Subject: camera drone for chase and crowd scenes, 40 a year

Hello,

We film cars, horses and actors at close range and need a caged eight-rotor drone for cinema cameras. It carries 8 kg, with the camera's weight about 75 mm above its base, and keeps pace with a car at 100 km/h. Fully loaded it must lift at least 1.5 times its weight and still land under control if one motor stops.

It has to use what we own: 13 x 9 inch three-blade propellers with a 6 mm bore, and six-cell packs of 0.9 kg, 45 x 50 x 160 mm, two in series for 44.4 V. We fly on two packs, or four for long takes. Hover at full load may draw 4.4 kW. Cameras screw on by 1/4-20 or 3/8-16. We also want an RC2-type quick-release base at the front and the rear.

The camera must tilt at least 25° up and 5° down, in repeatable steps of 10° or finer, and be shielded from rotor vibration.

People stand close by. From the side, no opening beside a blade may be wider than 10 mm, and brushing along a flat wall must not bring the blades into contact. Two people carry it loaded.

It travels on a 950 x 800 mm van shelf and may weigh 7 kg without packs and camera. It lands on stubble, with 100 mm free under the packs, at up to twice its weight. We work on dry, dusty days up to 40 °C.

A small drone workshop will build it to order. There is no money for moulds, and one fitter assembles each machine. We aim at a build cost of 3,500 euros without packs and camera.

Regards,
Head of aerial unit

**Design reasoning**

**Eight discs on a van shelf**

I start with the weight. The drone comes to about 6.6 kg, and larger motors may take it to the 7 kg allowed, so I reckon with 7 kg. With the camera's 8 kg and four packs of 3.6 kg in all that makes 18.6 kg, or 182 N. Each of eight rotors then carries 23 N in hover.

Eight 330 mm discs side by side don't fit the shelf. Even a three by three grid with an empty middle needs 990 mm. Four single rotors would fit, but each would carry 46 N in hover, and one stopped motor would drop the camera. So I put the rotors in four coaxial pairs. The pairs stand on a 360 mm square, with 48 mm between the upper and lower blades. Upper motors hang and lower motors stand, so the propellers face each other inside one low cage.

For the motors I choose bought 3820 outrunners of 400 rpm/V, which give 60/(2π x 400) = 0.024 N m per ampere: 0.7 N m at 30 A steady and 1.4 N m at 60 A peak. I estimate 180 N of lift from all eight at rated torque and 360 N at peak, coaxial loss included. Hover therefore takes 101% of the rated lift, so these motors are too small; the check below says what larger ones must do. At 12,000 rpm the 9 inch pitch advances 46 m/s, or 165 km/h, which leaves room above 100 km/h. Each motor runs in two 686 bearings, and a flanged M6 lock nut holds the propeller.

**A frame cut from sheet**

At 40 machines a year without moulds, nearly everything structural should come from flat sheet on a router. Carbon fibre laminate is the obvious choice and much stiffer. With the price aim in mind I keep it to the four arms, and for the rest choose phenolic laminate, in 2, 3 and 6 mm. It also doesn't conduct, so leads can lie on it and it doesn't screen the aerials. The cost is flexibility, which I come back to below.

Two 3 mm body plates stand 70 mm apart on sixteen aluminium standoffs. At each corner one 12 mm arm stands on edge, shaped like a C, and its two limbs carry the two motors. Flat bars above and below would be simpler, but they would bend across their thin direction.

Landing sizes the arm. Twice the weight is 364 N, or 91 N a leg, but stubble can catch one leg first. The lever from the middle of the arm's 12 x 12 mm back to the motor axis is 177 mm, so the back then sees 364 x 177 = 64 N m, and 224 MPa. Phenolic sheet, at about 100 MPa, would hold on four legs, with 56 MPa, and break on one. So the arms are carbon fibre laminate with fibres in four directions, and I take about 350 MPa as its bending strength. A 10 x 10 mm back would reach 387 MPa, which is too much. Keys in both body plates take the arm's pull, and a screw into a barrel nut draws each tongue to its plate.

The outer ends of each pair of limbs sit between 3 mm motor plates and 3 mm battery trays. The trays tie neighbouring corners together and carry the packs outboard, clear of the camera. Legs are 25 x 1 mm tubes, joined in pairs by 22 x 1 mm skids.

**Keeping hands out and air moving**

Rims above and below the blades clamp the guard posts and eight C-shaped struts. The straight walls are 2 mm sheet with slots 7.5 mm wide. The front one also has a 43 mm window, which the pilot camera fills. In the other walls such a window would let a hand through, so they have slots at the middle too. The corners are curved. Bending 2 mm sheet to a radius of about 172 mm would strain it 0.6% and leave it at some 46 MPa for good, so I print the corners in PETG, with sleeves that slide over the posts. PETG keeps its shape at 40 °C.

The rims and their bosses stand out beyond the walls, and the handles further still, so a flat surface doesn't reach the walls. Blade tips pass the walls at 5 mm and the nearest body standoff at 4.9 mm.

The carrying handles are 23 mm tubes in printed nylon brackets. Nylon powder printing suits these brackets, the leg mounts, the skid elbows and the small holders, because they join tubes and plates in several directions and need no tool. Where a frame screw clamps through nylon, an aluminium sleeve takes the load.

**Tilting 8 kg by hand**

The camera plate turns on two shoulder screws. At 10° nose down, the camera's weight acts 47 mm ahead of the pivot: 78.5 N x 47 mm = 3.7 N m. Friction at the pivots alone would need about 2.5 kN on each screw, taking a 5 mm friction radius and a coefficient of 0.15. I use an aluminium arc instead, with index holes at 78 mm radius, where the same moment is only 48 N.

A ball plunger drops into one side of each hole and a cone point screw locks the other side. Holes every 5° cost little, and they run from -10° to +30°. I estimate that the plunger holds 51 N, so the margin is thin. It is thinnest at -10°, though, where the plate can sag only about 1° before it rests on the fork block. It is to be tested with 8 kg, and a stronger plunger fitted if it slips.

The mount floats on four gel dampers, set wide at 158 x 188 mm to resist the high camera. The lugs, arc and block are milled aluminium, since they hold threads and sliding faces.

**Current, leads and plugs**

Two packs make one string; a lower pair makes a second in parallel. Hover draws about 100 A. The flight controller limits each fitted string to 190 A, and the plugs are rated at 250 A. Each pack connection pairs a shrouded pin with a socket, so a pack can't go in backwards. I leave the main rail unfused, because a blown fuse would drop the drone.

Eight speed controllers stand on the bottom plate round the distribution board. Pack leads leave at the wing tips, where they are tied to standoffs and pass the blades at 11 mm. Motor wires run along the inner edges of the limbs, on 1 mm rubber strips that keep them off the carbon, which conducts and chafes. The board is varnished against dust.

**Building and repairing it**

The fitter builds the body flat: standoffs, controllers and board first, then the arms, then the top plate. The body goes onto the lower trays; struts, upper trays, motors, leg mounts and propellers follow. Lower rims, posts and walls come next, and the upper rims close the cage. Handles, legs and camera mount follow, then warnings, straps, plugs, lights and antennas. A broken wall comes out once the upper rim over it is off, and the handles beside that rim have to come off first. At front and rear, cable ties through the guard's slots must be cut as well, and the pilot camera has to come out before the front wall. With the four damper screws out, the camera mount lifts away and a hatch opens over the flight controller.

**Check against the brief**

The model that follows still lacks the larger motors named below, and they hold up its release.

- Payload 8 kg: the arm's stress above includes it. How the gel dampers carry it is to be tested.
- Lift: 360/182 = 2.0 times the weight on four packs, against 1.5. On two packs the 190 A limit allows 8.4 kW. Lift grows with power to the 2/3, so if hover keeps to 4.4 kW that gives (8.4/4.4)^(2/3) x 182 = 280 N, or 1.7 times the 165 N then flying. At 54% overall efficiency it gives only 257 N, or 1.56 times, just 4% above the need. Air at 40 °C takes about 3% of the lift, and packs that sag below 44.4 V can take the rest. So the 190 A limit must rise, if packs and leads bear it, or the drone must get lighter. All are estimates to be tested.
- One motor stopped: the opposite corner eases off to match, and the other two take more: 2 x 34 + 2 x 57 = 182 N. The partner then gives 34 N and has about 45 N at peak; no other motor needs more, even with the turning moments balanced. Rated torque gives only 180/8 = 22.5 N, so that is enough only to land at once; to be tested.
- Hover power: the ideal figure for four 330 mm discs at 182 N is 2.7 kW, so 4.4 kW needs 61% overall efficiency, which is a lot to ask. At 54% hover would draw 5.0 kW, and it would take about 1.5 kg less weight to bring that down to 4.4 kW. So the larger motors must be efficient as well as light. To be tested.
- Speed of 100 km/h: not shown. Hover leaves no rated lift to push against drag, which must be worked out before the larger motors are chosen; then to be tested.
- Shelf: met on 950 x 800 mm, 845 mm over the handle brackets and about 722 mm long with an aerial tip.
- Mass: about 6.6 kg estimated, 6.2 kg of parts and 0.4 kg of leads, against 7 kg. That leaves 0.4 kg, or 50 g for each larger motor; to be weighed.
- Tilt: met, -10° to +30° in 5° steps against -5° to +25° in steps of 10°, for cameras that overhang the plate's rear edge by no more than about 30 mm. A longer overhang would touch the mount at +30°. Damping is to be tested.
- Camera threads and quick releases: met, with 10 mm holes for 3/8-16 screws, 6.5 mm ones for 1/4-20, and an RC2-type base at each end.
- Packs: met, for two or four, 45 mm wide on 58 mm beds. Each of the four trays has its plugs, a pad and two straps. Empty straps come off before a flight on two packs.
- Guard: met from the side, at 7.5 mm against 10; the pilot camera leaves about 7 mm on either side in the front window. The cage is open above and below. Hands must stay away from those openings, and a label on the rim beside each one says that they go near only with the plugs pulled. Grilles over the rotors would cost lift, and on two packs there may be none to spare. They must be tried with the larger motors before release, and until then this hazard stays open.
- Brushing a flat wall: the handles touch first at the sides. At front and rear the bosses stand 14 mm outside the blade tips, and only a thin aerial reaches further. To be tested at speed.
- Clearance under the packs: met, 270 - 83 - 2 - 50 = 135 mm, or about 130 mm under the straps, against 100.
- Carrying: 91 N at the middle of a handle makes 91 x 328 / 4 = 7.5 N m, or about 20 MPa in the tube. Brackets and struts are to be tested.
- Landing at twice the weight: on one leg alone the carbon arm's plain back sees 224 MPa against about 350. Its 6 mm inner corners see more, which is still to be worked out; if they pass 350 MPa, the back must be deeper. The legs, skids, nylon leg mounts and elbows and the body plates must be tested at the same load, and the aerials' range with carbon near them.
- Dust and 40 °C: missed. Hover takes all the rated torque and leaves nothing for a hot day, so larger motors must be chosen. At 0.95 N m rated, hover would take 75%. Still to be worked out is which motor gives that for at most 50 g more than the present 210 g, and how it fits between motor plate and propeller. The present motors have only bearing shields, so dust is to be tested too.
- Build cost: not costed, so the 3,500 euros aren't shown; parts and the fitter's hours must be priced before release. Phenolic sheet, repeated flat parts and the absence of moulds serve it; carbon arms and larger motors don't.

The weakness I watch most is stiffness. At the phenolic sheet's 8 GPa, a limb standing alone would rise about 4 mm under 45 N of peak thrust; in carbon, at about 45 GPa, it rises 0.7 mm. The plates, struts and trays are still phenolic, though, and the first machine needs a vibration test before it carries a camera.

design.py (build123d, millimetres) builds the pieces and their assembly, and ends with product, the parts list, where each made piece names the folder of its shop programs. Part 1 of 3:

FILE: design.py
"""Caged coaxial octocopter for cinema cameras: 13 inch propellers, twelve cells, drawn without packs."""

import functools
import math

from build123d import *


# ---- Layout. Heights marked "out" are measured from the middle plane, upward and downward alike.
MID = 270  # middle plane between the rotors
ROTOR = 180  # rotor axes, in x and y
PROP_D = 330
OPEN_R = 167.5  # opening round each rotor, in rims and body plates
POST_R = 175  # posts from the rotor axis
GUARD = ROTOR + POST_R
PLATE = 3
BODY_IN = 35  # inner face of a body plate, out
RIM_IN = BODY_IN + PLATE
RIM_OUT = RIM_IN + PLATE
MOTOR_FACE = 67  # inner face of a motor plate, out
LIMB_IN = MOTOR_FACE + PLATE
LIMB_TIP = 10  # depth of a limb between motor plate and tray
TRAY_IN = LIMB_IN + LIMB_TIP
TRAY_OUT = TRAY_IN + PLATE
PLAY = 0.1  # each side of a tenon or tab
PRINT_PLAY = 0.15  # each side, in printed pieces
TENON_LEAD = 0.5
RELIEF = 1.1  # radius in a mortise's corners
ROOT_RELIEF = 1.3  # radius at a tenon's root
M2_HOLE, M25_HOLE, M3_HOLE, M4_HOLE, M6_HOLE = 2.2, 2.7, 3.2, 4.2, 6.5
M3_TAP, M3_DRILL, M4_TAP = 3, 2.5, 4
QUARTER_INCH = 6.35  # 1/4-20 UNC, the camera thread of ISO 1222
LIMITER_D, LIMITER_HOLE = 5, 5.2  # metal sleeves that take the screws' clamp through printed nylon

# ---- Guard
RIM_R = 174.5  # outer edge of a rim, from the rotor axis
BOSS_R = 4.5  # rim round a post
POST_D, POST_LEAD = 6, 0.3
POST_THREAD, POST_DRILLED = 10, 13
MID_POST = 41  # posts beside each window
PAIR = 8.5  # posts on both sides of a strut
SPINE_POST = (41, 286)
SPINE_END = 138
SPINE_SLOT = (6, 190, 232)  # width, from, to
BRACE_R = 175  # outer edge of the curved brace
SPINE_SIDE = 49
WALL_T = 2
WALL_IN = 350
WALL_HALF = 175
WALL_TABS, TAB_W = (-143, -24, 24, 143), 14
SLOT_W, SLOT_H = 7.5, 64
SLOT_FIRST, SLOT_PITCH, SLOT_COUNT = 50, 11, 11
WINDOW = (43, 56, 13)  # width, height, corner radius
WINDOW_NOTCH = (13, 70)
MID_SLOTS = 5  # in place of the window, in every wall but the front one
WARNING, WARNING_Y = (6, 70, 0.2), 92  # labels on the side rims, one beside each rotor
CORNER_IN, CORNER_OUT = 171.4, 174.2
CORNER_SLOTS = [8.7 + 4.1 * k for k in range(9)]  # degrees from either end
SHORT_SLOT_H = 54  # the slot next to the corner post

# ---- Body
WING = 148
WING_POST = (143, 10.5)
ARM_POST = (66, 50)
SPARE_HOLE = (90, 17.5)
SOCKET_X, SOCKET_SIZE, SOCKET_SCREWS = -115, (8.2, 16), 25  # XT60E-F panel socket
STACK = 30.5  # flight controller standard, M3
HATCH, HATCH_R = 48, 20  # a diamond under the damped base, for a hand at the sockets and the fuse

# ---- Arms and struts: distance along the piece, height out, corner radius
ARM_T, ARM_DEPTH, ARM_BEND_R = 12, 13, 90
ARM_BENDS = (125, 192)
ARM_BACK = (72, 84)
ARM_NOSE, ARM_NOTCH = 65, 30  # where an arm begins on a body plate, from the centre; length of its notch
ARM_TONGUE, ARM_TONGUE_DEPTH = 36, 12.5  # an arm's two tongues lie against the inner faces of the body plates
ARM_KEY = (47, 52)  # the keys that take the pull of the limbs into the body plates
ARM_BOLT, BARREL_D, BARREL_DROP = 41.5, 6, 6.5  # a screw and a barrel nut draw each tongue to its plate
ARM_NODE = ROTOR * math.sqrt(2)
ARM_STEP, ARM_END = -34.5, 23  # from the motor axis
ARM_TENONS = ((-25.5, -14.5), (15, 20))
STRIP_T, STRIP_SPAN = 1, (92, 215)  # rubber between a limb and its motor wires; from and to, along the arm
STRUT_T, STRUT_BEND_R = 6, 100
STRUT_BENDS = (58, 112)  # from the motor axis
STRUT_TIP, STRUT_TENON = 13, (16, 25)
STRUT_BACK = (170, 177)
STRUT_NOTCH = 173
STRUT_SEAT, STRUT_FLARE, STRUT_NIP = 179, 14, 0.03  # the back flares to its seats, which stand a little proud of the posts
STRUT_LIMB = (41, 50)

# ---- Motor nodes and battery trays, from the motor axis, x and y outward
MOTOR_BOLTS = 16 * math.sqrt(2) / 2  # four M3 on a 16 mm square
NODE_BOLTS = [(23, 6.5), (6.5, 23), (-27.5, -14), (-14, -27.5)]
NODE_EDGE = [(29, 8, 5), (8, 29, 5), (-6, 29, 4), (-7, 8, 25), (-34, -14, 4)]
NODE_HOLE = 9
NODE_AF, NODE_STUD, NODE_THREAD = 5.5, 6, 7  # male-female standoffs between motor plate and tray
TRAY_NECK, TRAY_BED, TRAY_HALF = (-8, 6), (-34, 24), 50
TRAY_X = sum(TRAY_BED) / 2
VENT_W, VENT_PITCH, VENT_Y, VENT_LONG, VENT_SHORT = 8, 13, 29, 58, 36
STRAP_X, STRAP_Y, STRAP_W, STRAP_T, STRAP_SLOT = 24.5, 26, 25, 1.5, (3.5, 30)
PAD = (44, 98, 2)

# ---- Motors (3820, 400 rpm/V) and propellers (13 x 9, three blades)
MOTOR_D, MOTOR_H, MOTOR_BASE_D, MOTOR_BASE_T = 45, 38, 38, 4.5
STATOR_D, STATOR_Z, STATOR_H, TEETH, MAGNETS = 38, 9, 20, 12, 14
TUBE_D, TUBE_H = 16, 31  # bearing tube
BEARING_D, BEARING_W, BEARING_Z = 13, 5, (3, 26)  # 686
BELL_Z = (6, 32)
SHAFT_D, STUD = 6, 19
HUB_D, HUB_T = 20, 10
FLANGE_D, FLANGE_T, FLANGE_CONE = 14.2, 1.1, 2.5  # the propeller's lock nut
PROP_OUT = MOTOR_FACE - MOTOR_H - HUB_T / 2
BLADE = [(8, 14, 20, 5), (22, 21, 22, 4.5), (45, 38, 33, 3.6), (70, 37, 27, 3), (100, 31, 20, 2.3), (130, 24, 16, 1.7), (152, 17, 13, 1.3), (PROP_D / 2, 6, 12, 0.8)]  # radius, chord, angle, thickness
# upper then lower rotor of each corner: name, clockwise from above, angle of a blade
ROTORS = [("rear right upper", True, -28), ("rear right lower", False, 56), ("rear left upper", False, 49), ("rear left lower", True, 4),
          ("front left upper", True, -8), ("front left lower", False, 61), ("front right upper", False, 11), ("front right lower", True, 10)]

# ---- Handles, legs and skids
HANDLE_X, HANDLE_D, HANDLE_WALL, HANDLE_HALF = 53, 23, 1, 186  # HANDLE_X from the posts
BRACKET_W, BRACKET_FOOT, BRACKET_NOSE_R, BRACKET_SLOPE = 26, 5, 14.5, 32
BRACKET_BOSS, BRACKET_CROTCH, BRACKET_WALL = (27, 3), 41, 2.5
BRACKET_HOLLOW = [(10, 41, 1), (10, 35, 2), (36, 9, 2), (43, 12, 6), (50, 16, 1)]
LEG_D, SKID_D, LEG_WALL = 25, 22, 1
COLLAR_D, SLIT = 31, 2.2
MOUNT_FLANGE, MOUNT_COLLAR = 7, 23
LUG_W, LUG_BOLT = 10, (20, 22)  # clamp lug's width; its screw from the leg's axis and from the tray
SLEEVE_D, SLEEVE_LONG = 28, 25
SKID_Z = SLEEVE_D / 2
ELBOW_TOP, LEG_FOOT, ELBOW_BOLT, ELBOW_FLAT = 50, 14, 28, 15  # from the skid's axis
SLEEVE_BOLT = (20.5, 17.5)  # along and above the skid's axis
LEG_L = MID - TRAY_OUT - MOUNT_FLANGE - SKID_Z - LEG_FOOT
SKID_HALF = ROTOR + COLLAR_D / 2 + 1

# ---- Damped camera mount
DAMPERS = [(79, 0), (0, 94), (-79, 0), (0, -94)]
GEL_D, GEL_H, GEL_NECK, GEL_SLEEVE = 20, 4.5, 12, 8
WASHER_D, WASHER_T = 27, 2
DECK_Z = MID + RIM_IN
BASE_Z = DECK_Z + GEL_H
BASE_TOP = BASE_Z + PLATE
TILT, TILT_MIN, TILT_MAX, TILT_STEP = 15, -10, 30, 5
PIVOT_Y, PIVOT_Z = 8.5, 342
PIVOT_D, PIVOT_X, PIVOT_DROP, PIVOT_BOSS = 5, 48, 8, 7
LUG_T = 9.8
BASE_LUG_SCREWS = (-2, 11)  # along y from the pivot
PLATE_LUG_END, PLATE_LUG_SCREWS = 27, (11, 23)  # the lug, and both of its screws
STAY_EDGES, STAY_R, STAY_T, STAY_LOCK = (72, 86), 78, 6, 12  # STAY_LOCK: degrees of the lock screw below the pivot
STAY_FOOT, STAY_SCREWS = -70, (-82, -74)
INDEX_HOLE, INDEX_CONE = 2.5, 4.5  # the stay's holes, with a 90 degree cone in both faces
LOCK_Y = PIVOT_Y - STAY_R * math.cos(math.radians(STAY_LOCK))
LOCK_Z = PIVOT_Z - STAY_R * math.sin(math.radians(STAY_LOCK))
HEEL, TILT_STOP = 14, TILT_MAX + 1  # the base lugs reach so far under the plate, and stop it just past the last hole
LOCK_D, LOCK_L, LOCK_TIP, LOCK_TURNS = 6, 16, 1.5, 3  # cone point set screw, ISO 4027; so many turns free the stay
DETENT_D, DETENT_L, DETENT_BALL, DETENT_STROKE = 8, 16, 4.5, 1.5  # ball plunger
BLOCK_HALF, BLOCK_Y, BLOCK_H, BLOCK_CROTCH, BLOCK_SCREW = 16, (-74, -40), 18.5, -55, (11, -59)  # the fork's deep back takes the lock screw's thrust
BASE_WAY, DECK_WAY, STAY_WAY_Y = 10, 12, (-74.5, -20)  # the stay's slots in damped base and top plate
LUG_THREAD, LUG_DRILLED = 7, 9
CSK_D = 6.8  # countersink for ISO 10642 M3
# the camera plate's sizes count from the pivot
CAMERA_EDGE = [(20, 26, 8), (42, 35, 8), (69, 35, 3), (69, -30, 10), (28, -100, 25), (20, -125, 4)]
CAMERA_SEAT = -33  # the hole under the camera's weight
CAMERA_HOLES = [(0, CAMERA_SEAT, 10), (0, 7, 10),  # for 3/8-16 camera screws
                (13.5, -104, 6.5), (45, -40, 6.5), (14, 18, 6.5),  # for 1/4-20
                (0, -67, 5), (0, -48, 5), (14, -48, 5), (0, -8, 5), (14, -15, 5), (65, 22, 2.5), (65, -11, 2.5), (21, -62, 2.5), (17.5, -119, 2.5), (0, -121, 2.5)]
CAMERA_SLOTS = [((24.5, -71), (24.5, -96)), ((32, -40), (32, -59)), ((54, -46), (42, -67)), ((43, -26), (62, -26)), ((43, 30), (62, 30))]
CAMERA_WINDOWS, CAMERA_WINDOW_Y = (31, 40, 49), -4
CAMERA_NUT = (32.5, -76)

# ---- Fittings and electrics
RELEASE_Y, RELEASE_SCREWS = 300, (6, -14)  # quick release's middle; its screws, outward from there
M6_WASHER = (6.4, 12, 1.6)  # ISO 7089
RELEASE_SCREW_L = 15.9  # 5/8 inch
RELEASE_HALF, RELEASE_END, RELEASE_H, RELEASE_FLOOR, RELEASE_PIVOT = 31.5, 51, 18, 14.5, -56
GPS_Y, GPS_BOARD, GPS_PATCH, GPS_HOLDER, GPS_H, GPS_SEAT = 166, 26, 21, 31, 15, 9
EYE_Y, EYE_SIZE, EYE_TILT = 338, 22, 12  # pilot camera
CRADLE_DEPTH, CRADLE_WALL, CRADLE_SCREWS = 18, 3, (-4.5, 4.5)
VIDEO_Y, VIDEO_SIZE, VIDEO_H, VIDEO_BOLTS = 286, 33, 14, 25.5  # M2 on a 25.5 square
RADIO_AT, RADIO_SIZE = (30, 311), (18, 32, 6)
ESC_SIZE, ESC_R, ESC_ANGLE, ESC_LUGS, ESC_LUG_OUT = (36, 9, 30), 178, 20, (7, 15, 23), 7
ESC_PADS, ESC_SIGNAL = (-6, -13), 4  # plus, minus and signal along its top edge
BOARD, BOARD_T, BOARD_CORNER, BOARD_LIFT = 88, 3.2, 24, 18  # distribution board
BOARD_EDGE, PACK_PAD, ESC_PLUS, ESC_MINUS = 38, 6.5, 17.5, 27  # its wire pads
PACK_HOLE, ESC_HOLE, AUX_HOLE = 5.2, 2.6, 2  # for 8, 14 and 16 AWG leads
FC_JACK, VIDEO_JACK, AUX_PADS = (25, 14), (-25, -14), [(-22.5, 16.5), (-30, 16.5)]
FC, FC_T, FC_LIFT, GROMMET = 39, 1.6, 15, 2.2
BOARD_Z = MID - BODY_IN + BOARD_LIFT
FC_Z = BOARD_Z + BOARD_T + FC_LIFT + GROMMET
PLUG_X, PLUG_Y, PLUG_D, PLUG_OUT, PLUG_L = 131, 7.2, 13, 68, 42
PLUG_PIN, PLUG_NOSE, PLUG_MOUTH = 8, 10.8, 14  # a socket's nose goes so deep into the shroud round a pin
SMA_ANGLE, SMA_R, SMA_DROP = CORNER_SLOTS[6], 184, 8
SADDLE_T, SADDLE_SPAN = 2.5, 6.5
ANTENNA = [(0, 24), (5, 60), (25, 104), (54, 141)]  # stalk: toward the rear, up
ANTENNA_LEAN, ANTENNA_SPLAY, SMA_D, SMA_TOP = 38, 5, 6.35, 16
AERIAL_L, AERIAL_D, AERIAL_HUB, AERIAL_LEAN, AERIAL_Z = 172, 1.6, (7, 22), 25, 256
AERIAL_BARS = (5, 1)  # the slot before the bar that carries each aerial, right and left
LIGHT, LIGHT_LEAD_D = (7.4, 50, 1.2), 0.9  # light bars in the short slots of the rear corners
LOOM_D, LOOM_BORE, LOOM_Y = 4.3, 3.7, (90, 252)  # braided sleeves round the thin leads, along the bottom plate and the lower spines
BODY_TIE_Y, SPINE_TIE_Y, GPS_TIE_Y = 100, 240, 186  # their ties, with one more round each spine's waist; the satellite lead's tie
AERIAL_TIES = (-3.5, 3.5)
TIE_W, TIE_T = 2.5, 1
PHASE_D, PACK_LEAD_D, PACK_LEAD_Z = 3, 6, (8, 15)  # the lanes of the lower and upper pack leads
LEAD_PITCH, LEAD_BEND = PACK_LEAD_D + 2 * PLAY, 18.2
LEAD_DROP, LEAD_TIES = WING + 3.5, (32, -13, -32)  # the pack leads turn up and down at the wings' tips, and are tied there where they pass the propellers
LINK_TIE_X = 30  # the two series links cross under the board
ARM_TIES = (104, 172)
PHASE_ROW, PHASE_TIE_Z, PHASE_BEND = 120, 11, 9.3  # an upper motor's wires rise in a row, so many degrees from the arm, tied to the standoff beside it
PHASE_RISE, PHASE_TURNS = 18, [(81.5, 21.5, 29.5, 96), (81.5, 26.5, 30, 98), (82, 32, 30, 99.5)]  # each then turns over the blade tips: along, across, up, and where it meets the limb
WALL_TIES = [SLOT_FIRST + SLOT_PITCH * k for k in (3, 10)]


# ---------------------------------------------------------------- shared geometry
def polar(r, degrees):
    return r * math.cos(math.radians(degrees)), r * math.sin(math.radians(degrees))


def four(x, y):
    return [(x, y), (-x, y), (-x, -y), (x, -y)]


def outline(points):
    """A face inside straight lines through (x, y) or (x, y, radius of that corner)."""
    corners = []
    for before, here, after in zip(points[-1:] + points[:-1], points, points[1:] + points[:1]):
        p, r = Vector(*here[:2]), here[2] if len(here) > 2 else 0
        a, b = (Vector(*before[:2]) - p).normalized(), (Vector(*after[:2]) - p).normalized()
        half = math.radians(a.get_angle(b)) / 2
        reach = r / math.tan(half)
        corners.append((p + a * reach, p + (a + b).normalized() * (r / math.sin(half) - r) if r else None, p + b * reach))
    edges = []
    for (start, middle, end), following in zip(corners, corners[1:] + corners[:1]):
        if middle is not None:
            edges.append(Edge.make_three_point_arc(start, middle, end))
        if (following[0] - end).length > 1e-6:
            edges.append(Edge.make_line(end, following[0]))
    face = Face(Wire(edges))
    return face if face.normal_at().Z > 0 else -face


def mirrored_y(points):
    return points + [(p[0], -p[1], *p[2:]) for p in reversed(points)]


def mirrored_x(points):
    return points + [(-p[0], *p[1:]) for p in reversed(points)]


def nearest(sketch, points):
    corners = sketch.vertices()
    return [min(corners, key=lambda v: math.dist((v.X, v.Y), p)) for p in points]


def s_bend(bends, low, high, radius, shift):
    """The two corners of an edge that runs beside an S-shaped centre line, shift above it."""
    slide = shift * math.tan(math.atan2(high - low, bends[1] - bends[0]) / 2)
    return [(bends[0] - slide, low + shift, radius - shift), (bends[1] - slide, high + shift, radius + shift)]


@functools.cache
def mortise(length, width):
    with BuildSketch() as hole:
        Rectangle(length + 2 * PLAY, width + 2 * PLAY)
        with GridLocations(length - RELIEF, width - RELIEF, 2, 2):
            Circle(RELIEF)
    return hole.sketch


def arm_mortises():
    return [Rot(0, 0, 45) * Pos((a + b) / 2, 0) * mortise(b - a, ARM_T) for a, b in ARM_TENONS]


def strut_mortises():
    return [Rot(0, 0, turn) * Pos(sum(STRUT_TENON) / 2, 0) * mortise(STRUT_TENON[1] - STRUT_TENON[0], STRUT_T) for turn in (0, 90)]


def tenon(span, z, height):
    return [(span[0], z), (span[0], z + height, TENON_LEAD), (span[1], z + height, TENON_LEAD), (span[1], z)]


def tenon_roots(spans, heights):
    """Centres of the reliefs beside the tenons of both limbs."""
    step = 0.75 * ROOT_RELIEF
    return [(x, side * z) for a, b in spans for x in (a - step, b + step) for z in heights for side in (1, -1)]


# ---------------------------------------------------------------- guard
def quarter_turns(points):
    return [p for x, y in points for p in ((x, y), (-y, x), (-x, -y), (y, -x))]


CORNER_POST = ROTOR + POST_R / math.sqrt(2)
MID_POSTS = quarter_turns([(GUARD, MID_POST), (GUARD, -MID_POST)])
PAIR_POSTS = quarter_turns([(GUARD, side * ROTOR + step) for side in (1, -1) for step in (PAIR, -PAIR)])
GUARD_POSTS = MID_POSTS + PAIR_POSTS + four(CORNER_POST, CORNER_POST) + four(*SPINE_POST)
SPINE_POSTS = four(WING_POST[1], WING_POST[0])
BODY_POSTS = four(*ARM_POST) + four(*ARM_POST[::-1]) + four(*WING_POST)
ARM_SCREWS = four(*polar(ARM_BOLT, 45))
LOOM_TIE_X = (LOOM_D + TIE_T) / 2


@functools.cache
def rim_plan():
    """The whole guard in plan, before it is parted into end and side rims."""
    edge = ROTOR + RIM_R
    with BuildSketch() as plan:
        RectangleRounded(2 * edge, 2 * edge, RIM_R)
        with Locations(MID_POSTS + four(CORNER_POST, CORNER_POST)):
            Circle(BOSS_R)
        with Locations(four(ROTOR, GUARD)):
            SlotCenterToCenter(2 * PAIR, 2 * BOSS_R)
        with Locations(four(GUARD, ROTOR)):
            SlotCenterToCenter(2 * PAIR, 2 * BOSS_R, rotation=90)
        fillet(nearest(plan, quarter_turns([(edge, side * MID_POST + step) for side in (1, -1) for step in (BOSS_R, -BOSS_R)])), 25)
        flank = PAIR + BOSS_R
        fillet(nearest(plan, quarter_turns([(edge, side * ROTOR + step) for side in (1, -1) for step in (flank, -flank)])), 10)
        fillet(nearest(plan, four(CORNER_POST + 3, CORNER_POST - 3) + four(CORNER_POST - 3, CORNER_POST + 3)), 12)
        with Locations(four(ROTOR, ROTOR)):
            Circle(OPEN_R, mode=Mode.SUBTRACT)
        with Locations(GUARD_POSTS + SPINE_POSTS):
            Circle(M3_HOLE / 2, mode=Mode.SUBTRACT)
        for turn in (0, 90, 180, 270):
            with Locations([Rot(0, 0, turn) * Pos(x, WALL_IN + WALL_T / 2) for x in WALL_TABS]):
                SlotCenterToCenter(TAB_W + 2 * PLAY, WALL_T + 2 * PLAY, mode=Mode.SUBTRACT)
            with Locations([Rot(0, 0, turn) * Pos(side * ROTOR, ROTOR + STRUT_NOTCH - 5) for side in (1, -1)]):
                add(mortise(STRUT_T, 10), mode=Mode.SUBTRACT)
    return plan.sketch


@functools.cache
def brace_window():
    inner = ROTOR + OPEN_R
    with BuildSketch() as window:
        add(outline([(SPINE_SIDE, ROTOR), (ROTOR, ROTOR), (ROTOR, inner), (SPINE_SIDE, inner, 27)]))
        with Locations((ROTOR, ROTOR)):
            Circle(BRACE_R, mode=Mode.SUBTRACT)
        fillet(nearest(window, [(SPINE_SIDE, ROTOR), (ROTOR, inner)]), RELIEF)
    return window.sketch


def make_end_rim():
    """Front or rear rim with its two corners, spine and curved braces."""
    far, seam = GUARD + 10, ROTOR + PLAY
    with BuildPart() as rim:
        with BuildSketch() as plan:
            add(rim_plan())
            add(outline(mirrored_x([(far, far), (far, seam), (ROTOR, seam), (ROTOR, SPINE_END)])), mode=Mode.INTERSECT)
            fillet(nearest(plan, [(18, SPINE_END), (-18, SPINE_END)]), 4)
            add([brace_window(), brace_window().mirror(Plane.YZ)], mode=Mode.SUBTRACT)
            SlotCenterPoint((0, sum(SPINE_SLOT[1:]) / 2), (0, SPINE_SLOT[1] + SPINE_SLOT[0] / 2), SPINE_SLOT[0], mode=Mode.SUBTRACT)
            with Locations([(0, RELEASE_Y + y) for y in RELEASE_SCREWS]):
                Circle(M6_HOLE / 2, mode=Mode.SUBTRACT)
            with Locations([(0, EYE_Y + y) for y in CRADLE_SCREWS] + four(LOOM_TIE_X, SPINE_TIE_Y)[:2]):
                Circle(M3_HOLE / 2, mode=Mode.SUBTRACT)
            with Locations([(x, VIDEO_Y + y) for x, y in four(VIDEO_BOLTS / 2, VIDEO_BOLTS / 2)]):
                Circle(M2_HOLE / 2, mode=Mode.SUBTRACT)
        extrude(amount=PLATE)
    return rim.part


def make_side_rim():
    """Its seams with the end rims lie under the handle brackets"""
    inner, far, seam = ROTOR + OPEN_R, GUARD + 10, ROTOR - PLAY
    with BuildPart() as rim:
        with BuildSketch():
            add(rim_plan())
            add(outline(mirrored_y([(inner, seam), (far, seam)])), mode=Mode.INTERSECT)
        extrude(amount=PLATE)
    return rim.part


def guard_wall(window):
    height = RIM_IN - PLAY
    with BuildPart() as wall:
        with BuildSketch() as face:
            RectangleRounded(2 * WALL_HALF, 2 * height, 1)
            with Locations([(x, 0) for x in WALL_TABS]):
                RectangleRounded(TAB_W, 2 * (RIM_OUT - PLAY), 0.8)
            with Locations([(x + side * (TAB_W / 2 + 0.7), up * (height + 0.7)) for x in WALL_TABS for side in (1, -1) for up in (1, -1)]):
                Circle(RELIEF, mode=Mode.SUBTRACT)
            with Locations([(side * (SLOT_FIRST + k * SLOT_PITCH), 0) for side in (1, -1) for k in range(SLOT_COUNT)]):
                SlotOverall(SLOT_H, SLOT_W, rotation=90, mode=Mode.SUBTRACT)
            if window:
                w, h, r = WINDOW[0] / 2, WINDOW[1] / 2, WINDOW[2]
                neck, top = WINDOW_NOTCH[0] / 2, WINDOW_NOTCH[1] / 2
                add(outline(mirrored_x(mirrored_y([(neck - 1, top, 2), (neck + 0.5, h, 4), (w, h - 5, r)]))), mode=Mode.SUBTRACT)
            else:
                with GridLocations(SLOT_PITCH, 0, MID_SLOTS, 1):
                    SlotOverall(SLOT_H, SLOT_W, rotation=90, mode=Mode.SUBTRACT)
        extrude(amount=WALL_T)
    return wall.part


def make_wall():
    return guard_wall(False)


def make_front_wall():
    """The pilot camera fills its window."""
    return guard_wall(True)


def make_corner_wall():
    """About the rotor axis; its three sleeves slide over posts."""
    posts = [(POST_R, PAIR), (PAIR, POST_R), polar(POST_R, 45)]
    with BuildPart() as wall:
        with BuildSketch() as plan:
            Circle(CORNER_OUT)
            Circle(CORNER_IN, mode=Mode.SUBTRACT)
            with Locations((PAIR, PAIR)):
                Rectangle(POST_R, POST_R, align=Align.MIN, mode=Mode.INTERSECT)
            with Locations(posts):
                Circle(BOSS_R - PLAY)
            fillet(nearest(plan, [(CORNER_OUT, PAIR + 4), (PAIR + 4, CORNER_OUT), polar(CORNER_OUT, 43.6), polar(CORNER_OUT, 46.4)]), 3)
            with Locations(posts):
                Circle(POST_D / 2 + 0.2, mode=Mode.SUBTRACT)
        extrude(amount=RIM_IN - 2 * PLAY, both=True)
        for angle in CORNER_SLOTS:
            with BuildSketch(*[Plane(Vector(*polar(CORNER_IN - 3, a)), (0, 0, 1), Vector(*polar(1, a))) for a in (angle, 90 - angle)]):
                SlotOverall(SHORT_SLOT_H if angle == CORNER_SLOTS[-1] else SLOT_H, SLOT_W)
            extrude(amount=9, mode=Mode.SUBTRACT)
    return wall.part


def pillar(length):
    """A round post from z = 0, tapped M3 at both ends."""
    r, lead = POST_D / 2, POST_LEAD
    point = POST_DRILLED + M3_DRILL / 2 / math.tan(math.radians(59))
    end = [(0, point), (M3_DRILL / 2, POST_DRILLED), (M3_DRILL / 2, POST_THREAD), (M3_TAP / 2, POST_THREAD), (M3_TAP / 2, 0), (r - lead, 0), (r, lead)]
    with BuildPart() as post:
        with BuildSketch(Plane.XZ):
            add(outline(end + [(x, length - z) for x, z in reversed(end)]))
        revolve(axis=Axis.Z)
    return post.part


def make_post():
    return pillar(2 * RIM_IN)


def make_standoff():
    return pillar(2 * BODY_IN)


# ---------------------------------------------------------------- body, arms and nodes
@functools.cache
def body_plan():
    with BuildSketch() as plan:
        Rectangle(2 * WING, 2 * WING)
        with Locations(four(ROTOR, ROTOR)):
            Circle(OPEN_R, mode=Mode.SUBTRACT)
        fillet(plan.vertices(), 4)
        with PolarLocations(ARM_NOSE + ARM_NOTCH / 2, 4, 45):
            add(mortise(ARM_NOTCH, ARM_T), mode=Mode.SUBTRACT)
        with PolarLocations(sum(ARM_KEY) / 2, 4, 45):
            add(mortise(ARM_KEY[1] - ARM_KEY[0], ARM_T), mode=Mode.SUBTRACT)
        with Locations(BODY_POSTS + SPINE_POSTS + ARM_SCREWS):
            Circle(M3_HOLE / 2, mode=Mode.SUBTRACT)
    return plan.sketch


def stay_way(width):
    return outline(mirrored_x([(width / 2, y, 2) for y in STAY_WAY_Y]))


PRESS_NUTS = {3: (4.2, 6.3, 1.5), 4: (5.4, 7.9, 2), QUARTER_INCH: (8.7, 11, 4)}  # shank, body, height
PRESS_HOLES = {d: shank - 0.06 for d, (shank, _, _) in PRESS_NUTS.items()}


def make_top_plate():
    with BuildPart() as plate:
        with BuildSketch():
            add(body_plan())
            add(stay_way(DECK_WAY), mode=Mode.SUBTRACT)
            add(outline([(x, y, HATCH_R) for x, y in quarter_turns([(HATCH, 0)])]), mode=Mode.SUBTRACT)
            with Locations(DAMPERS):
                Circle(PRESS_HOLES[4] / 2, mode=Mode.SUBTRACT)
            with Locations(four(*SPARE_HOLE) + four(*SPARE_HOLE[::-1])):
                Circle(M3_HOLE / 2, mode=Mode.SUBTRACT)
            with Locations((SOCKET_X, 0)):
                RectangleRounded(SOCKET_SIZE[0] + 0.4, SOCKET_SIZE[1] + 0.4, 2, mode=Mode.SUBTRACT)
                with GridLocations(0, SOCKET_SCREWS, 1, 2):
                    Circle(M25_HOLE / 2, mode=Mode.SUBTRACT)
        extrude(amount=PLATE)
    return plate.part


def beside_rotor(r, degrees):
    """A point r from the rear right rotor's axis, so many degrees from the side wing's waist toward the arm."""
    return ROTOR - r * math.sin(math.radians(degrees)), ROTOR - r * math.cos(math.radians(degrees))


def make_bottom_plate():
    ties = [beside_rotor(ESC_R + side * (ESC_SIZE[1] + TIE_T + 2 * PLAY) / 2, ESC_ANGLE) for side in (1, -1)]
    links = [(x, LEAD_PITCH / 2 + side * (LEAD_PITCH + TIE_T / 2)) for x in (LINK_TIE_X, -LINK_TIE_X) for side in (1, -1)]
    with BuildPart() as plate:
        with BuildSketch():
            add(body_plan())
            with Locations(four(STACK / 2, STACK / 2) + [p for x, y in ties for p in four(x, y) + four(y, x)] + links + four(LOOM_TIE_X, BODY_TIE_Y)):
                Circle(M3_HOLE / 2, mode=Mode.SUBTRACT)
        extrude(amount=PLATE)
    return plate.part


ARM_LOW, ARM_HIGH = RIM_IN + ARM_DEPTH / 2, TRAY_IN - ARM_DEPTH / 2
BARRELS = [(ARM_BOLT, side * (BODY_IN - BARREL_DROP)) for side in (1, -1)]


def make_arm():
    """A C on edge: x runs along the diagonal, y is the height out. Each body plate holds one of its keys, and is screwed to the tongue beside it."""
    tenons = [(ARM_NODE + a, ARM_NODE + b) for a, b in ARM_TENONS]
    step, end = ARM_NODE + ARM_STEP, ARM_NODE + ARM_END
    back = [(ARM_BACK[0], BODY_IN - ARM_TONGUE_DEPTH, 12), (ARM_TONGUE, BODY_IN - ARM_TONGUE_DEPTH, 2), (ARM_TONGUE, BODY_IN, 1), *tenon(ARM_KEY, BODY_IN, PLATE),
            (ARM_NOSE, BODY_IN), (ARM_NOSE, RIM_IN + 1.5), (ARM_BACK[1], RIM_IN + ARM_DEPTH, 30)]
    seat = [(x, z) for x, z in tenon_roots([ARM_KEY, (ARM_NOSE, ARM_BACK[1])], [BODY_IN - 0.6]) if x < ARM_NOSE]
    outer = s_bend(ARM_BENDS, ARM_LOW, ARM_HIGH, ARM_BEND_R, ARM_DEPTH / 2) + [p for span in tenons for p in tenon(span, TRAY_IN, PLATE)] + [(end, TRAY_IN)]
    inner = s_bend(ARM_BENDS, ARM_LOW, ARM_HIGH, ARM_BEND_R, -ARM_DEPTH / 2) + [(step - 4, MOTOR_FACE), (step - 1, LIMB_IN, 2)]
    inner = [(ARM_BACK[1], RIM_IN, 6)] + inner + [p for span in tenons for p in tenon(span, LIMB_IN, 0.2 - PLATE)] + [(end, LIMB_IN)]
    with BuildPart() as arm:
        with BuildSketch():
            add(outline(mirrored_y(back + outer + inner[::-1])))
            with Locations(seat + tenon_roots(tenons, [LIMB_IN + 0.6, TRAY_IN - 0.6])):
                Circle(ROOT_RELIEF, mode=Mode.SUBTRACT)
            with Locations(BARRELS):
                Circle(BARREL_D / 2, mode=Mode.SUBTRACT)
        extrude(amount=ARM_T)
        with Locations([Pos(x, math.copysign(BODY_IN, y), ARM_T / 2) for x, y in BARRELS]):  # through the tongue, so that the screw's tip stands free
            Cylinder(M3_HOLE / 2, 2 * ARM_TONGUE_DEPTH, rotation=(90, 0, 0), mode=Mode.SUBTRACT)
    return arm.part


def make_arm_strip():
    """Lies on the inner edge of an arm's upper limb, drawn in the arm's frame."""
    near, far = ([(STRIP_SPAN[0], ARM_LOW + shift), *s_bend(ARM_BENDS, ARM_LOW, ARM_HIGH, ARM_BEND_R, shift), (STRIP_SPAN[1], ARM_HIGH + shift)]
                 for shift in (-ARM_DEPTH / 2, -ARM_DEPTH / 2 - STRIP_T))
    with BuildPart() as strip:
        with BuildSketch():
            add(outline(near + far[::-1]))
        extrude(amount=ARM_T)
    return strip.part


def make_strut():
    """A C on edge: x runs from the motor axis to the wall, y is the height out. The rims clamp its back between them."""
    low, high = sum(STRUT_LIMB) / 2, LIMB_IN + LIMB_TIP / 2
    bends = (-STRUT_BENDS[1], -STRUT_BENDS[0])
    outer = [(-x, z, r) for x, z, r in s_bend(bends, low, high, STRUT_BEND_R, LIMB_TIP / 2)]
    inner = [(-x, z, r) for x, z, r in s_bend(bends, low, high, STRUT_BEND_R, -LIMB_TIP / 2)]
    seat, step = RIM_IN + STRUT_NIP, 0.65 * RELIEF
    back = [(STRUT_BACK[1], RIM_IN - STRUT_FLARE, 30), (STRUT_SEAT, seat, 0.5), (STRUT_NOTCH, seat), (STRUT_NOTCH, low + LIMB_TIP / 2, 11)]
    tip = tenon(STRUT_TENON, TRAY_IN, PLATE)[::-1] + [(STRUT_TIP, TRAY_IN), (STRUT_TIP, LIMB_IN)]
    with BuildPart() as strut:
        with BuildSketch():
            add(outline(mirrored_y(back + outer + tip + inner[::-1] + [(STRUT_BACK[0], low - LIMB_TIP / 2, 10)])))
            with Locations(tenon_roots([STRUT_TENON], [TRAY_IN - 0.6])):
                Circle(ROOT_RELIEF, mode=Mode.SUBTRACT)
            with Locations([(STRUT_NOTCH + step, side * (seat + step)) for side in (1, -1)]):
                Circle(RELIEF, mode=Mode.SUBTRACT)
        extrude(amount=STRUT_T)
    return strut.part


NODE_PLAN = [(29, -6, 4), *NODE_EDGE, (-14, -34, 4), (8, -7, 25)]
MOTOR_HOLES = quarter_turns([(MOTOR_BOLTS, 0)])


def make_motor_plate():
    with BuildPart() as plate:
        with BuildSketch():
            add(outline(NODE_PLAN))
            add(arm_mortises(), mode=Mode.SUBTRACT)
            Circle(NODE_HOLE / 2, mode=Mode.SUBTRACT)
            with Locations(MOTOR_HOLES):
                Circle(M3_HOLE / 2, mode=Mode.SUBTRACT)
            with Locations(NODE_BOLTS):
                Circle(PRESS_HOLES[3] / 2, mode=Mode.SUBTRACT)
        extrude(amount=PLATE)
    return plate.part


def make_tray():
    """A battery bed between two motor nodes; x = 0 is the line of the motor axes."""
    node = [(TRAY_NECK[1], -8, 14), (29, -8, 4), *NODE_EDGE, (TRAY_NECK[0], -40, 8)]
    half = [(TRAY_BED[1], TRAY_HALF, 6), (TRAY_NECK[1], TRAY_HALF + 20, 25), *[(x, ROTOR + y, r) for x, y, r in node], (TRAY_NECK[0], TRAY_HALF + 24, 30), (TRAY_BED[0], TRAY_HALF + 1, 6)]
    with BuildPart() as tray:
        with BuildSketch():
            add(outline(mirrored_y(half)))
            for place in (Pos(0, ROTOR), Pos(0, -ROTOR) * Rot(0, 0, -90)):
                add([place * hole for hole in arm_mortises() + strut_mortises()], mode=Mode.SUBTRACT)
                with Locations(place):
                    Circle(NODE_HOLE / 2, mode=Mode.SUBTRACT)
                    with Locations(MOTOR_HOLES + NODE_BOLTS):
                        Circle(M3_HOLE / 2, mode=Mode.SUBTRACT)
            with Locations((TRAY_X, 0)):
                SlotOverall(VENT_LONG, VENT_W, rotation=90, mode=Mode.SUBTRACT)
                with GridLocations(2 * VENT_PITCH, 2 * VENT_Y, 2, 2):
                    SlotOverall(VENT_SHORT, VENT_W, rotation=90, mode=Mode.SUBTRACT)
                with GridLocations(2 * STRAP_X, 2 * STRAP_Y, 2, 2):
                    SlotOverall(STRAP_SLOT[1], STRAP_SLOT[0], rotation=90, mode=Mode.SUBTRACT)
        extrude(amount=PLATE)
    return tray.part


def make_battery_pad():
    with BuildPart() as pad:
        with BuildSketch():
            RectangleRounded(PAD[0], PAD[1], 2)
        extrude(amount=PAD[2])
    return pad.part


# ---------------------------------------------------------------- handles and landing gear
def make_handle_bracket():
    """A V whose feet grip both rims; the origin lies between its two posts, the socket opens toward -y."""
    top, heel = RIM_OUT + BRACKET_FOOT, BOSS_R + 0.7
    apex = HANDLE_X + BRACKET_NOSE_R / math.sin(math.radians(BRACKET_SLOPE))
    knee = apex - top / math.tan(math.radians(BRACKET_SLOPE))
    upper = [(knee, top, 6), (-BOSS_R, top), (-BOSS_R, RIM_OUT), (heel, RIM_OUT), (heel, RIM_OUT - 5)]
    with BuildPart() as bracket:
        with BuildSketch(Plane.XZ):
            add(outline([(apex, 0, BRACKET_NOSE_R)] + upper + [(BRACKET_CROTCH, 0, 8)] + [(x, -z, *r) for x, z, *r in reversed(upper)]))
        extrude(amount=BRACKET_W / 2, both=True)
        flanks = bracket.edges().group_by(Axis.Y)
        fillet([e for e in flanks[0] + flanks[-1] if e.center().X > heel + PLAY or abs(e.center().Z) > top - PLAY], 1.2)
        with BuildSketch():  # round toes, and a notch for the strut
            with Locations((-BOSS_R, 0)):
                Rectangle(2 * BOSS_R, BRACKET_W + 2)
            with Locations((0, PAIR), (0, -PAIR)):
                Circle(BOSS_R + PLAY, mode=Mode.SUBTRACT)
            with Locations((0, PAIR), (0, -PAIR)):
                Circle(LIMITER_HOLE / 2)
        extrude(amount=top, both=True, mode=Mode.SUBTRACT)
        with BuildSketch(Plane.XZ.offset(BRACKET_W / 2)):
            with Locations((HANDLE_X, 0)):
                Circle(BRACKET_BOSS[0] / 2 - 0.4)
        extrude(amount=BRACKET_BOSS[1])
        mouth = BRACKET_W / 2 + BRACKET_BOSS[1]
        with BuildSketch(Plane.XZ.offset(mouth)):
            with Locations((HANDLE_X, 0)):
                Circle(HANDLE_D / 2 + PRINT_PLAY)
        extrude(amount=-(mouth + HANDLE_HALF - ROTOR + 0.5), mode=Mode.SUBTRACT)
        chamfer(bracket.edges().group_by(Axis.Y)[0].sort_by(SortBy.LENGTH)[0], 0.5)
        with BuildSketch(Plane.XZ):
            add(outline(BRACKET_HOLLOW))
            mirror(about=Plane.XZ)
        extrude(amount=BRACKET_W / 2 - BRACKET_WALL, both=True, mode=Mode.SUBTRACT)
        with Locations([Pos(HANDLE_X, 0) * Rot(0, lean, 0) for lean in (-45, -135)]):  # the powder runs out through the socket
            Cylinder(3, HANDLE_D, align=(Align.CENTER, Align.CENTER, Align.MIN), mode=Mode.SUBTRACT)
    return bracket.part


def tube(d, wall, length):
    with BuildPart() as stock:
        with BuildSketch():
            Circle(d / 2)
            Circle(d / 2 - wall, mode=Mode.SUBTRACT)
        extrude(amount=length)
    return stock.part


def make_handle():
    return tube(HANDLE_D, HANDLE_WALL, 2 * HANDLE_HALF)


def make_skid():
    return tube(SKID_D, LEG_WALL, 2 * SKID_HALF)


def make_leg():
    with BuildPart() as leg:
        add(tube(LEG_D, LEG_WALL, LEG_L))
        with Locations((0, 0, ELBOW_BOLT - LEG_FOOT)):
            Cylinder(M3_HOLE / 2, 2 * LEG_D, rotation=(0, 90, 0), mode=Mode.SUBTRACT)
    return leg.part


def make_leg_mount():
    """A flange on the node's four screws, with a slit collar; z runs away from the tray."""
    top = MOUNT_FLANGE + MOUNT_COLLAR
    lug = Rot(0, 0, 45) * Pos(LUG_BOLT[0], 0, LUG_BOLT[1])
    with BuildPart() as mount:
        with BuildSketch():
            add(outline(NODE_PLAN))
            Circle(COLLAR_D / 2 + 1)
            with Locations(NODE_BOLTS):
                Circle(LIMITER_HOLE / 2, mode=Mode.SUBTRACT)
        extrude(amount=MOUNT_FLANGE)
        with BuildSketch(Plane.XY.offset(MOUNT_FLANGE)):
            Circle(COLLAR_D / 2)
        extrude(amount=MOUNT_COLLAR)
        with BuildSketch(Plane(lug * Rot(90, 0, 0))):
            with Locations((-2, 0)):
                RectangleRounded(14, 12, 3)
        extrude(amount=LUG_W / 2, both=True)
        with Locations((0, 0, top)):
            Hole(LEG_D / 2 + PRINT_PLAY, MOUNT_COLLAR)
        chamfer(mount.edges().group_by(Axis.Z)[-1].sort_by(SortBy.LENGTH)[0], 0.6)
        with Locations(lug):
            Box(20, SLIT, 2 * (LUG_BOLT[1] - MOUNT_FLANGE - 2), mode=Mode.SUBTRACT)
            Cylinder(M3_HOLE / 2 + PLAY, 2 * LUG_W, rotation=(90, 0, 0), mode=Mode.SUBTRACT)
        with Locations(MOTOR_HOLES):  # room for the motor screws' heads
            Cylinder(3.3, 4.4, mode=Mode.SUBTRACT)
    return mount.part


def make_skid_elbow():
    """The origin is on the skid's axis, which runs on toward +y. Two bolts draw the slit shut on leg and skid."""
    with BuildPart() as elbow:
        with BuildSketch(Plane.XZ):
            add(outline([(0, 0), (SLEEVE_D / 2 - 1.5, 0), (COLLAR_D / 2, 12), (COLLAR_D / 2, ELBOW_TOP, 1), (0, ELBOW_TOP)]))
        revolve(axis=Axis.Z)
        with BuildSketch(Plane.XZ.offset(SKID_HALF - ROTOR)):
            Circle(SLEEVE_D / 2)
        extrude(amount=-(SKID_HALF - ROTOR + SLEEVE_LONG))
        with BuildSketch(Plane.YZ):
            with Locations((SLEEVE_BOLT[0] - 2, SLEEVE_BOLT[1] - 1.5)):
                RectangleRounded(12, 11, 3)
        extrude(amount=LUG_W / 2, both=True)
        with Locations((0, *SLEEVE_BOLT)):
            Cylinder(M3_HOLE / 2 + PLAY, LUG_W, rotation=(0, 90, 0), mode=Mode.SUBTRACT)
        Cylinder(SKID_D / 2 + PRINT_PLAY, 4 * SLEEVE_LONG, rotation=(90, 0, 0), mode=Mode.SUBTRACT)
        with Locations((0, 0, ELBOW_TOP)):
            CounterSinkHole(LEG_D / 2 + PRINT_PLAY, LEG_D / 2 + 0.7, ELBOW_TOP - LEG_FOOT, 90)
        with Locations((0, 0, ELBOW_TOP / 2 + 1)):
            Box(SLIT, 4 * SLEEVE_LONG, ELBOW_TOP, mode=Mode.SUBTRACT)
        with Locations([Pos(side * ELBOW_FLAT, 0, ELBOW_BOLT) * Rot(0, side * 90, 0) for side in (1, -1)]):
            Cylinder(4, 2, align=(Align.CENTER, Align.CENTER, Align.MIN), mode=Mode.SUBTRACT)
            Hole(M3_HOLE / 2 + PLAY, 5)
    return elbow.part


# ---------------------------------------------------------------- camera mount
BASE_LUG_X = PIVOT_X - LUG_T / 2
PLATE_LUG_X = PIVOT_X + PLAY + LUG_T / 2
BASE_SCREWS = [(side * BASE_LUG_X, PIVOT_Y + y) for side in (1, -1) for y in BASE_LUG_SCREWS] + [(side * BLOCK_SCREW[0], BLOCK_SCREW[1]) for side in (1, -1)]
PLATE_SCREWS = [(side * PLATE_LUG_X, y) for side in (1, -1) for y in PLATE_LUG_SCREWS] + [(0, y) for y in STAY_SCREWS]


def make_damped_base():
    side, end = DAMPERS[0][0] + 16, DAMPERS[1][1] + 16
    quarter = [(14, end, 14), (28, 30, 62), (side, 13, 13)]
    with BuildPart() as base:
        with BuildSketch():
            add(outline(mirrored_x(mirrored_y(quarter))))
            add(stay_way(BASE_WAY), mode=Mode.SUBTRACT)
            with Locations(DAMPERS):
                Circle(GEL_NECK / 2, mode=Mode.SUBTRACT)
            with Locations(BASE_SCREWS):
                Circle(M3_HOLE / 2, mode=Mode.SUBTRACT)
            with Locations((0, 66)):
                SlotOverall(16, 7, rotation=90, mode=Mode.SUBTRACT)
            with Locations((46, -10), (-46, -10)):  # strap slots
                SlotOverall(22, 4, mode=Mode.SUBTRACT)
            with Locations(four(18, 20) + [(30, -24), (-30, -24)]):
                SlotOverall(22, 4, rotation=90, mode=Mode.SUBTRACT)
        extrude(amount=PLATE)
    return base.part


def make_damper_washer():
    with BuildPart() as washer:
        with BuildSketch():
            Circle(WASHER_D / 2)
            Circle(M4_HOLE / 2, mode=Mode.SUBTRACT)
        extrude(amount=WASHER_T)
    return washer.part


def make_camera_plate():
    with BuildPart() as plate:
        with BuildSketch():
            add(outline(mirrored_x(CAMERA_EDGE)))
            for x, y, d in CAMERA_HOLES:
                with Locations(*{(x, y), (-x, y)}):
                    Circle(d / 2, mode=Mode.SUBTRACT)
            for side in (1, -1):
                for (x0, y0), (x1, y1) in CAMERA_SLOTS:
                    SlotCenterPoint((side * (x0 + x1) / 2, (y0 + y1) / 2), (side * x0, y0), 3.5, mode=Mode.SUBTRACT)
                with Locations([(side * x, CAMERA_WINDOW_Y) for x in CAMERA_WINDOWS]):
                    RectangleRounded(6, 16, 2, mode=Mode.SUBTRACT)
                with Locations((side * CAMERA_NUT[0], CAMERA_NUT[1])):
                    Circle(PRESS_HOLES[QUARTER_INCH] / 2, mode=Mode.SUBTRACT)
        extrude(amount=PLATE)
        with Locations([(x, y, PLATE) for x, y in PLATE_SCREWS]):
            CounterSinkHole(M3_HOLE / 2, CSK_D / 2, PLATE, 90)
    return plate.part


@functools.cache
def tapped_m3():
    """A blind M3 hole that goes down from z = 0."""
    point = LUG_DRILLED + M3_DRILL / 2 / math.tan(math.radians(59))
    with BuildPart() as hole:
        with BuildSketch(Plane.XZ):
            add(outline([(0, 0), (M3_TAP / 2, 0), (M3_TAP / 2, -LUG_THREAD), (M3_DRILL / 2, -LUG_THREAD), (M3_DRILL / 2, -LUG_DRILLED), (0, -point)]))
        revolve(axis=Axis.Z)
    return hole.part


BASE_LUG_DROP = PIVOT_Z - BASE_TOP


def make_base_lug():
    """Lugs and stay lie flat: the pivot is the z axis, x points to the rear, y up"""
    crown, heel = (Vector(along, PIVOT_DROP).rotate(Axis.Z, -TILT_STOP) for along in (0, HEEL))
    with BuildPart() as lug:
        with BuildSketch():
            add(outline([(-PIVOT_BOSS, -BASE_LUG_DROP), (heel.X, -BASE_LUG_DROP), (heel.X, heel.Y, 1.5), (crown.X, crown.Y, 6), (-PIVOT_BOSS, crown.Y, 6.5)]))
            Circle(M4_TAP / 2, mode=Mode.SUBTRACT)
        extrude(amount=LUG_T)
        with Locations([Pos(x, -BASE_LUG_DROP, LUG_T / 2) * Rot(90, 0, 0) for x in BASE_LUG_SCREWS]):
            add(tapped_m3(), mode=Mode.SUBTRACT)
    return lug.part

def make_plate_lug():
    with BuildPart() as lug:
        with BuildSketch():
            add(outline([(PLATE_LUG_END, PIVOT_DROP), (-PIVOT_BOSS, PIVOT_DROP), (-PIVOT_BOSS, -PIVOT_DROP, PIVOT_BOSS), (PLATE_LUG_END, -3, 3)]))
            Circle(PIVOT_D / 2, mode=Mode.SUBTRACT)
        extrude(amount=LUG_T)
        with Locations([Pos(x, PIVOT_DROP, LUG_T / 2) * Rot(-90, 0, 0) for x in PLATE_LUG_SCREWS]):
            add(tapped_m3(), mode=Mode.SUBTRACT)
    return lug.part


STAY_HOLES = [polar(STAY_R, 180 + STAY_LOCK + t) for t in range(TILT_MIN, TILT_MAX + 1, TILT_STEP)]


def make_tilt_stay():
    """An arc about the pivot with one hole for each step of tilt: the plunger's ball drops into one end of it, the lock screw's point into the other."""
    inner, outer = STAY_EDGES
    with BuildPart() as stay:
        with BuildSketch() as face:
            Circle(outer)
            Circle(inner, mode=Mode.SUBTRACT)
            add(outline([(0, PIVOT_DROP), (0, 0), polar(2 * outer, 185 + STAY_LOCK + TILT_MAX), (-2 * outer, PIVOT_DROP)]), mode=Mode.INTERSECT)
            add(outline([(-STAY_R, PIVOT_DROP), (STAY_FOOT, PIVOT_DROP), (STAY_FOOT, 2), (-inner, -4), (-STAY_R, -4)]))
            fillet(face.vertices().sort_by(Axis.Y)[:2], 3)
        extrude(amount=STAY_T)
        with Locations([Pos(x, y, z) * Rot(turn, 0, 0) for x, y in STAY_HOLES for z, turn in ((STAY_T, 0), (0, 180))]):
            CounterSinkHole(INDEX_HOLE / 2, INDEX_CONE / 2, STAY_T, 90)
        with Locations([Pos(x, PIVOT_DROP, STAY_T / 2) * Rot(-90, 0, 0) for x in STAY_SCREWS]):
            add(tapped_m3(), mode=Mode.SUBTRACT)
    return stay.part


BLOCK_GAP = STAY_T + 4 * PLAY
BLOCK_REACH = math.hypot(PIVOT_Y - BLOCK_Y[0], PIVOT_Z - BASE_TOP - BLOCK_H)
TILT_REST = -math.degrees(math.asin((PIVOT_Z - BASE_TOP - BLOCK_H) / BLOCK_REACH) + math.asin(PIVOT_DROP / BLOCK_REACH))  # the plate lies on the block, just past the first hole


def make_tilt_block():
    """A fork round the stay: the lock screw in the right cheek clamps the stay to the left one, which holds the ball plunger."""
    front, rear = BLOCK_Y
    left, right = -STAY_T / 2, BLOCK_GAP - STAY_T / 2
    with BuildPart() as block:
        with BuildSketch():
            add(outline([(BLOCK_HALF, rear, 2), (BLOCK_HALF, front, 1), (right, front, 1), (right, BLOCK_CROTCH, 2.5), (left, BLOCK_CROTCH, 2.5), (left, front, 1), (-BLOCK_HALF, front, 1), (-BLOCK_HALF, rear, 2)]))
        extrude(amount=BLOCK_H)
        with Locations([Pos(side * BLOCK_SCREW[0], BLOCK_SCREW[1], 0) * Rot(180, 0, 0) for side in (1, -1)]):
            add(tapped_m3(), mode=Mode.SUBTRACT)
        for side, d in ((1, LOCK_D), (-1, DETENT_D)):
            with Locations((side * BLOCK_HALF / 2, LOCK_Y, LOCK_Z - BASE_TOP)):
                Cylinder(d / 2, BLOCK_HALF, rotation=(0, 90, 0), mode=Mode.SUBTRACT)
    return block.part


# ---------------------------------------------------------------- printed holders and the board
def make_gps_holder():
    """Stands on the rear spine and shares the spine's two screws, which clamp the spine through sleeves."""
    near = GPS_Y - GPS_HOLDER / 2
    with BuildPart() as holder:
        with BuildSketch():
            with Locations((0, (SPINE_END + near + 4) / 2)):
                RectangleRounded(GPS_HOLDER - 1, near + 4 - SPINE_END, 3)
            with Locations(SPINE_POSTS[:2]):
                Circle(LIMITER_HOLE / 2, mode=Mode.SUBTRACT)
        extrude(amount=PLATE)
        with BuildSketch():
            with Locations((0, GPS_Y)):
                RectangleRounded(GPS_HOLDER, GPS_HOLDER, 3)
        extrude(amount=GPS_H)
        chamfer(holder.edges().group_by(Axis.Z)[-1], 0.6)
        with BuildSketch(Plane.XY.offset(GPS_SEAT)):
            with Locations((0, GPS_Y)):
                RectangleRounded(GPS_BOARD + 0.4, GPS_BOARD + 0.4, 1)
        extrude(amount=GPS_H, mode=Mode.SUBTRACT)
        with Locations((0, GPS_Y, GPS_SEAT)):  # hollow under the receiver, and the way for its lead
            Box(GPS_BOARD - 6, GPS_BOARD - 6, 2 * GPS_SEAT - 4, mode=Mode.SUBTRACT)
        with Locations((0, GPS_Y + GPS_HOLDER / 2, GPS_SEAT + 1)):
            Box(6, 12, 6, mode=Mode.SUBTRACT)
    return holder.part


CRADLE_HALF = EYE_SIZE / 2 + PRINT_PLAY + CRADLE_WALL
INSERT_D, INSERT_L = 4, 5


def make_camera_cradle():
    """A ring round the pilot camera, with a stem toward each spine; the lower one is screwed down."""
    with BuildPart() as cradle:
        with BuildSketch(Plane.XZ):
            add(outline(mirrored_x(mirrored_y([(5, RIM_IN), (5, 25, 3), (CRADLE_HALF, 18, 5)]))))
            RectangleRounded(EYE_SIZE + 2 * PRINT_PLAY, 34, 3, mode=Mode.SUBTRACT)
            with Locations((0, RIM_IN)):  # clear of the upper rim
                Rectangle(CRADLE_HALF, 4 * PRINT_PLAY, mode=Mode.SUBTRACT)
        extrude(amount=CRADLE_DEPTH / 2, both=True)
        Cylinder(M2_HOLE / 2 + PLAY, 3 * CRADLE_HALF, rotation=(0, 90, 0), mode=Mode.SUBTRACT)
        with Locations([(0, y, -RIM_IN) for y in CRADLE_SCREWS]):
            Cylinder(INSERT_D / 2, 2 * INSERT_L + 4, mode=Mode.SUBTRACT)
    return cradle.part


def make_antenna_holder():
    """A saddle on the top rim, about the rotor axis, with an ear outside the wall for an SMA bulkhead (6.5 hole)."""
    with BuildPart() as holder:
        with BuildSketch():
            Circle(RIM_R)
            Circle(OPEN_R, mode=Mode.SUBTRACT)
            add(outline([(0, 0), polar(SMA_R, -SADDLE_SPAN), polar(SMA_R, SADDLE_SPAN)]), mode=Mode.INTERSECT)
        extrude(amount=SADDLE_T)
        with BuildSketch(Plane.XZ):
            add(outline([(RIM_R - 2, SADDLE_T), (RIM_R + 2.6, SADDLE_T, 1.5), (RIM_R + 2.6, -SMA_DROP), (RIM_R + 0.2, -SMA_DROP), (RIM_R + 0.2, 0), (RIM_R - 2, 0)]))
        extrude(amount=6.5, both=True)
        with BuildSketch(Plane.XY.offset(-SMA_DROP)):
            add(outline(mirrored_y([(RIM_R + 1, 6.5), (SMA_R + 6.5, 6.5, 6)])))
            with Locations((SMA_R, 0)):
                Circle(M6_HOLE / 2, mode=Mode.SUBTRACT)
        extrude(amount=SADDLE_T)
    return holder.part


def make_power_board():
    """Joins the packs to the eight speed controllers and makes 12 V and 5 V"""
    with BuildPart() as board:
        with BuildSketch():
            RectangleRounded(BOARD, BOARD, BOARD_CORNER)
            with GridLocations(STACK, STACK, 2, 2):
                Circle(M3_HOLE / 2, mode=Mode.SUBTRACT)
            with Locations(four(BOARD_EDGE, PACK_PAD)):
                Circle(PACK_HOLE / 2, mode=Mode.SUBTRACT)
            with Locations([p for along in (ESC_PLUS, ESC_MINUS) for p in four(BOARD_EDGE, along) + four(along, BOARD_EDGE)]):
                Circle(ESC_HOLE / 2, mode=Mode.SUBTRACT)
            with Locations(AUX_PADS):
                Circle(AUX_HOLE / 2, mode=Mode.SUBTRACT)
        extrude(amount=BOARD_T)
    return board.part


# ---------------------------------------------------------------- bought: motor and propellers
def turned(profile):
    with BuildPart() as piece:
        with BuildSketch(Plane.XZ):
            add(outline(profile))
        revolve(axis=Axis.Z)
    return piece.part


LEAD_EXIT = 24


def make_motor_base():
    with BuildPart() as base:
        with BuildSketch():
            Circle(MOTOR_BASE_D / 2)
            with Locations([polar(MOTOR_BASE_D / 2, a) for a in (45, 135, 315)]):
                Circle(8, mode=Mode.SUBTRACT)
            with Locations(Rot(0, 0, 225) * Pos(LEAD_EXIT - 5, 0)):
                Rectangle(10, 10)  # sleeve over the three leads
            with Locations(MOTOR_HOLES):
                Circle(M3_TAP / 2, mode=Mode.SUBTRACT)
        extrude(amount=MOTOR_BASE_T)
        Cylinder(TUBE_D / 2, TUBE_H, align=(Align.CENTER, Align.CENTER, Align.MIN))
        Cylinder(BEARING_D / 2 - 1, 3 * TUBE_H, mode=Mode.SUBTRACT)
        Cylinder(BEARING_D / 2, 2 * (BEARING_Z[0] + BEARING_W), mode=Mode.SUBTRACT)
        with Locations((0, 0, TUBE_H)):
            Hole(BEARING_D / 2, TUBE_H - BEARING_Z[1])
    return base.part


def make_motor_stator():
    with BuildPart() as stator:
        with BuildSketch(Plane.XY.offset(STATOR_Z)):
            Circle(STATOR_D / 2)
            Circle(STATOR_D / 2 - 1.2, mode=Mode.SUBTRACT)
            with PolarLocations(STATOR_D / 2, TEETH, 180 / TEETH):
                Rectangle(4, 1.6, mode=Mode.SUBTRACT)
            with PolarLocations(13.5, TEETH):
                Rectangle(9.5, 2.6)
            Circle(10)
            Circle(TUBE_D / 2, mode=Mode.SUBTRACT)
        extrude(amount=STATOR_H)
    return stator.part


def make_motor_windings():
    with BuildPart() as coils:
        with BuildSketch(Plane.XY.offset(STATOR_Z - 3)):
            with PolarLocations(0, TEETH):
                add(outline(mirrored_y([(10.2, 2.4), (17.2, 4.1, 1)])))
        extrude(amount=STATOR_H + 5.5)
        with BuildSketch(Plane.XY.offset(STATOR_Z - 3)):  # the links between the coils
            Circle(11.5)
            Circle(9, mode=Mode.SUBTRACT)
        extrude(amount=2)
        with BuildSketch(Plane.XY.offset(STATOR_Z)):
            with PolarLocations(13.5, TEETH):
                Rectangle(9.5, 2.6)
        extrude(amount=STATOR_H, mode=Mode.SUBTRACT)
    return coils.part


def make_motor_bearing():
    bore, r = SHAFT_D / 2 + 0.02, BEARING_D / 2
    face = [(bore, 0), (4.1, 0), (4.1, 0.3), (5.5, 0.3), (5.5, 0), (r, 0)]
    return turned(face + [(x, BEARING_W - z) for x, z in reversed(face)])
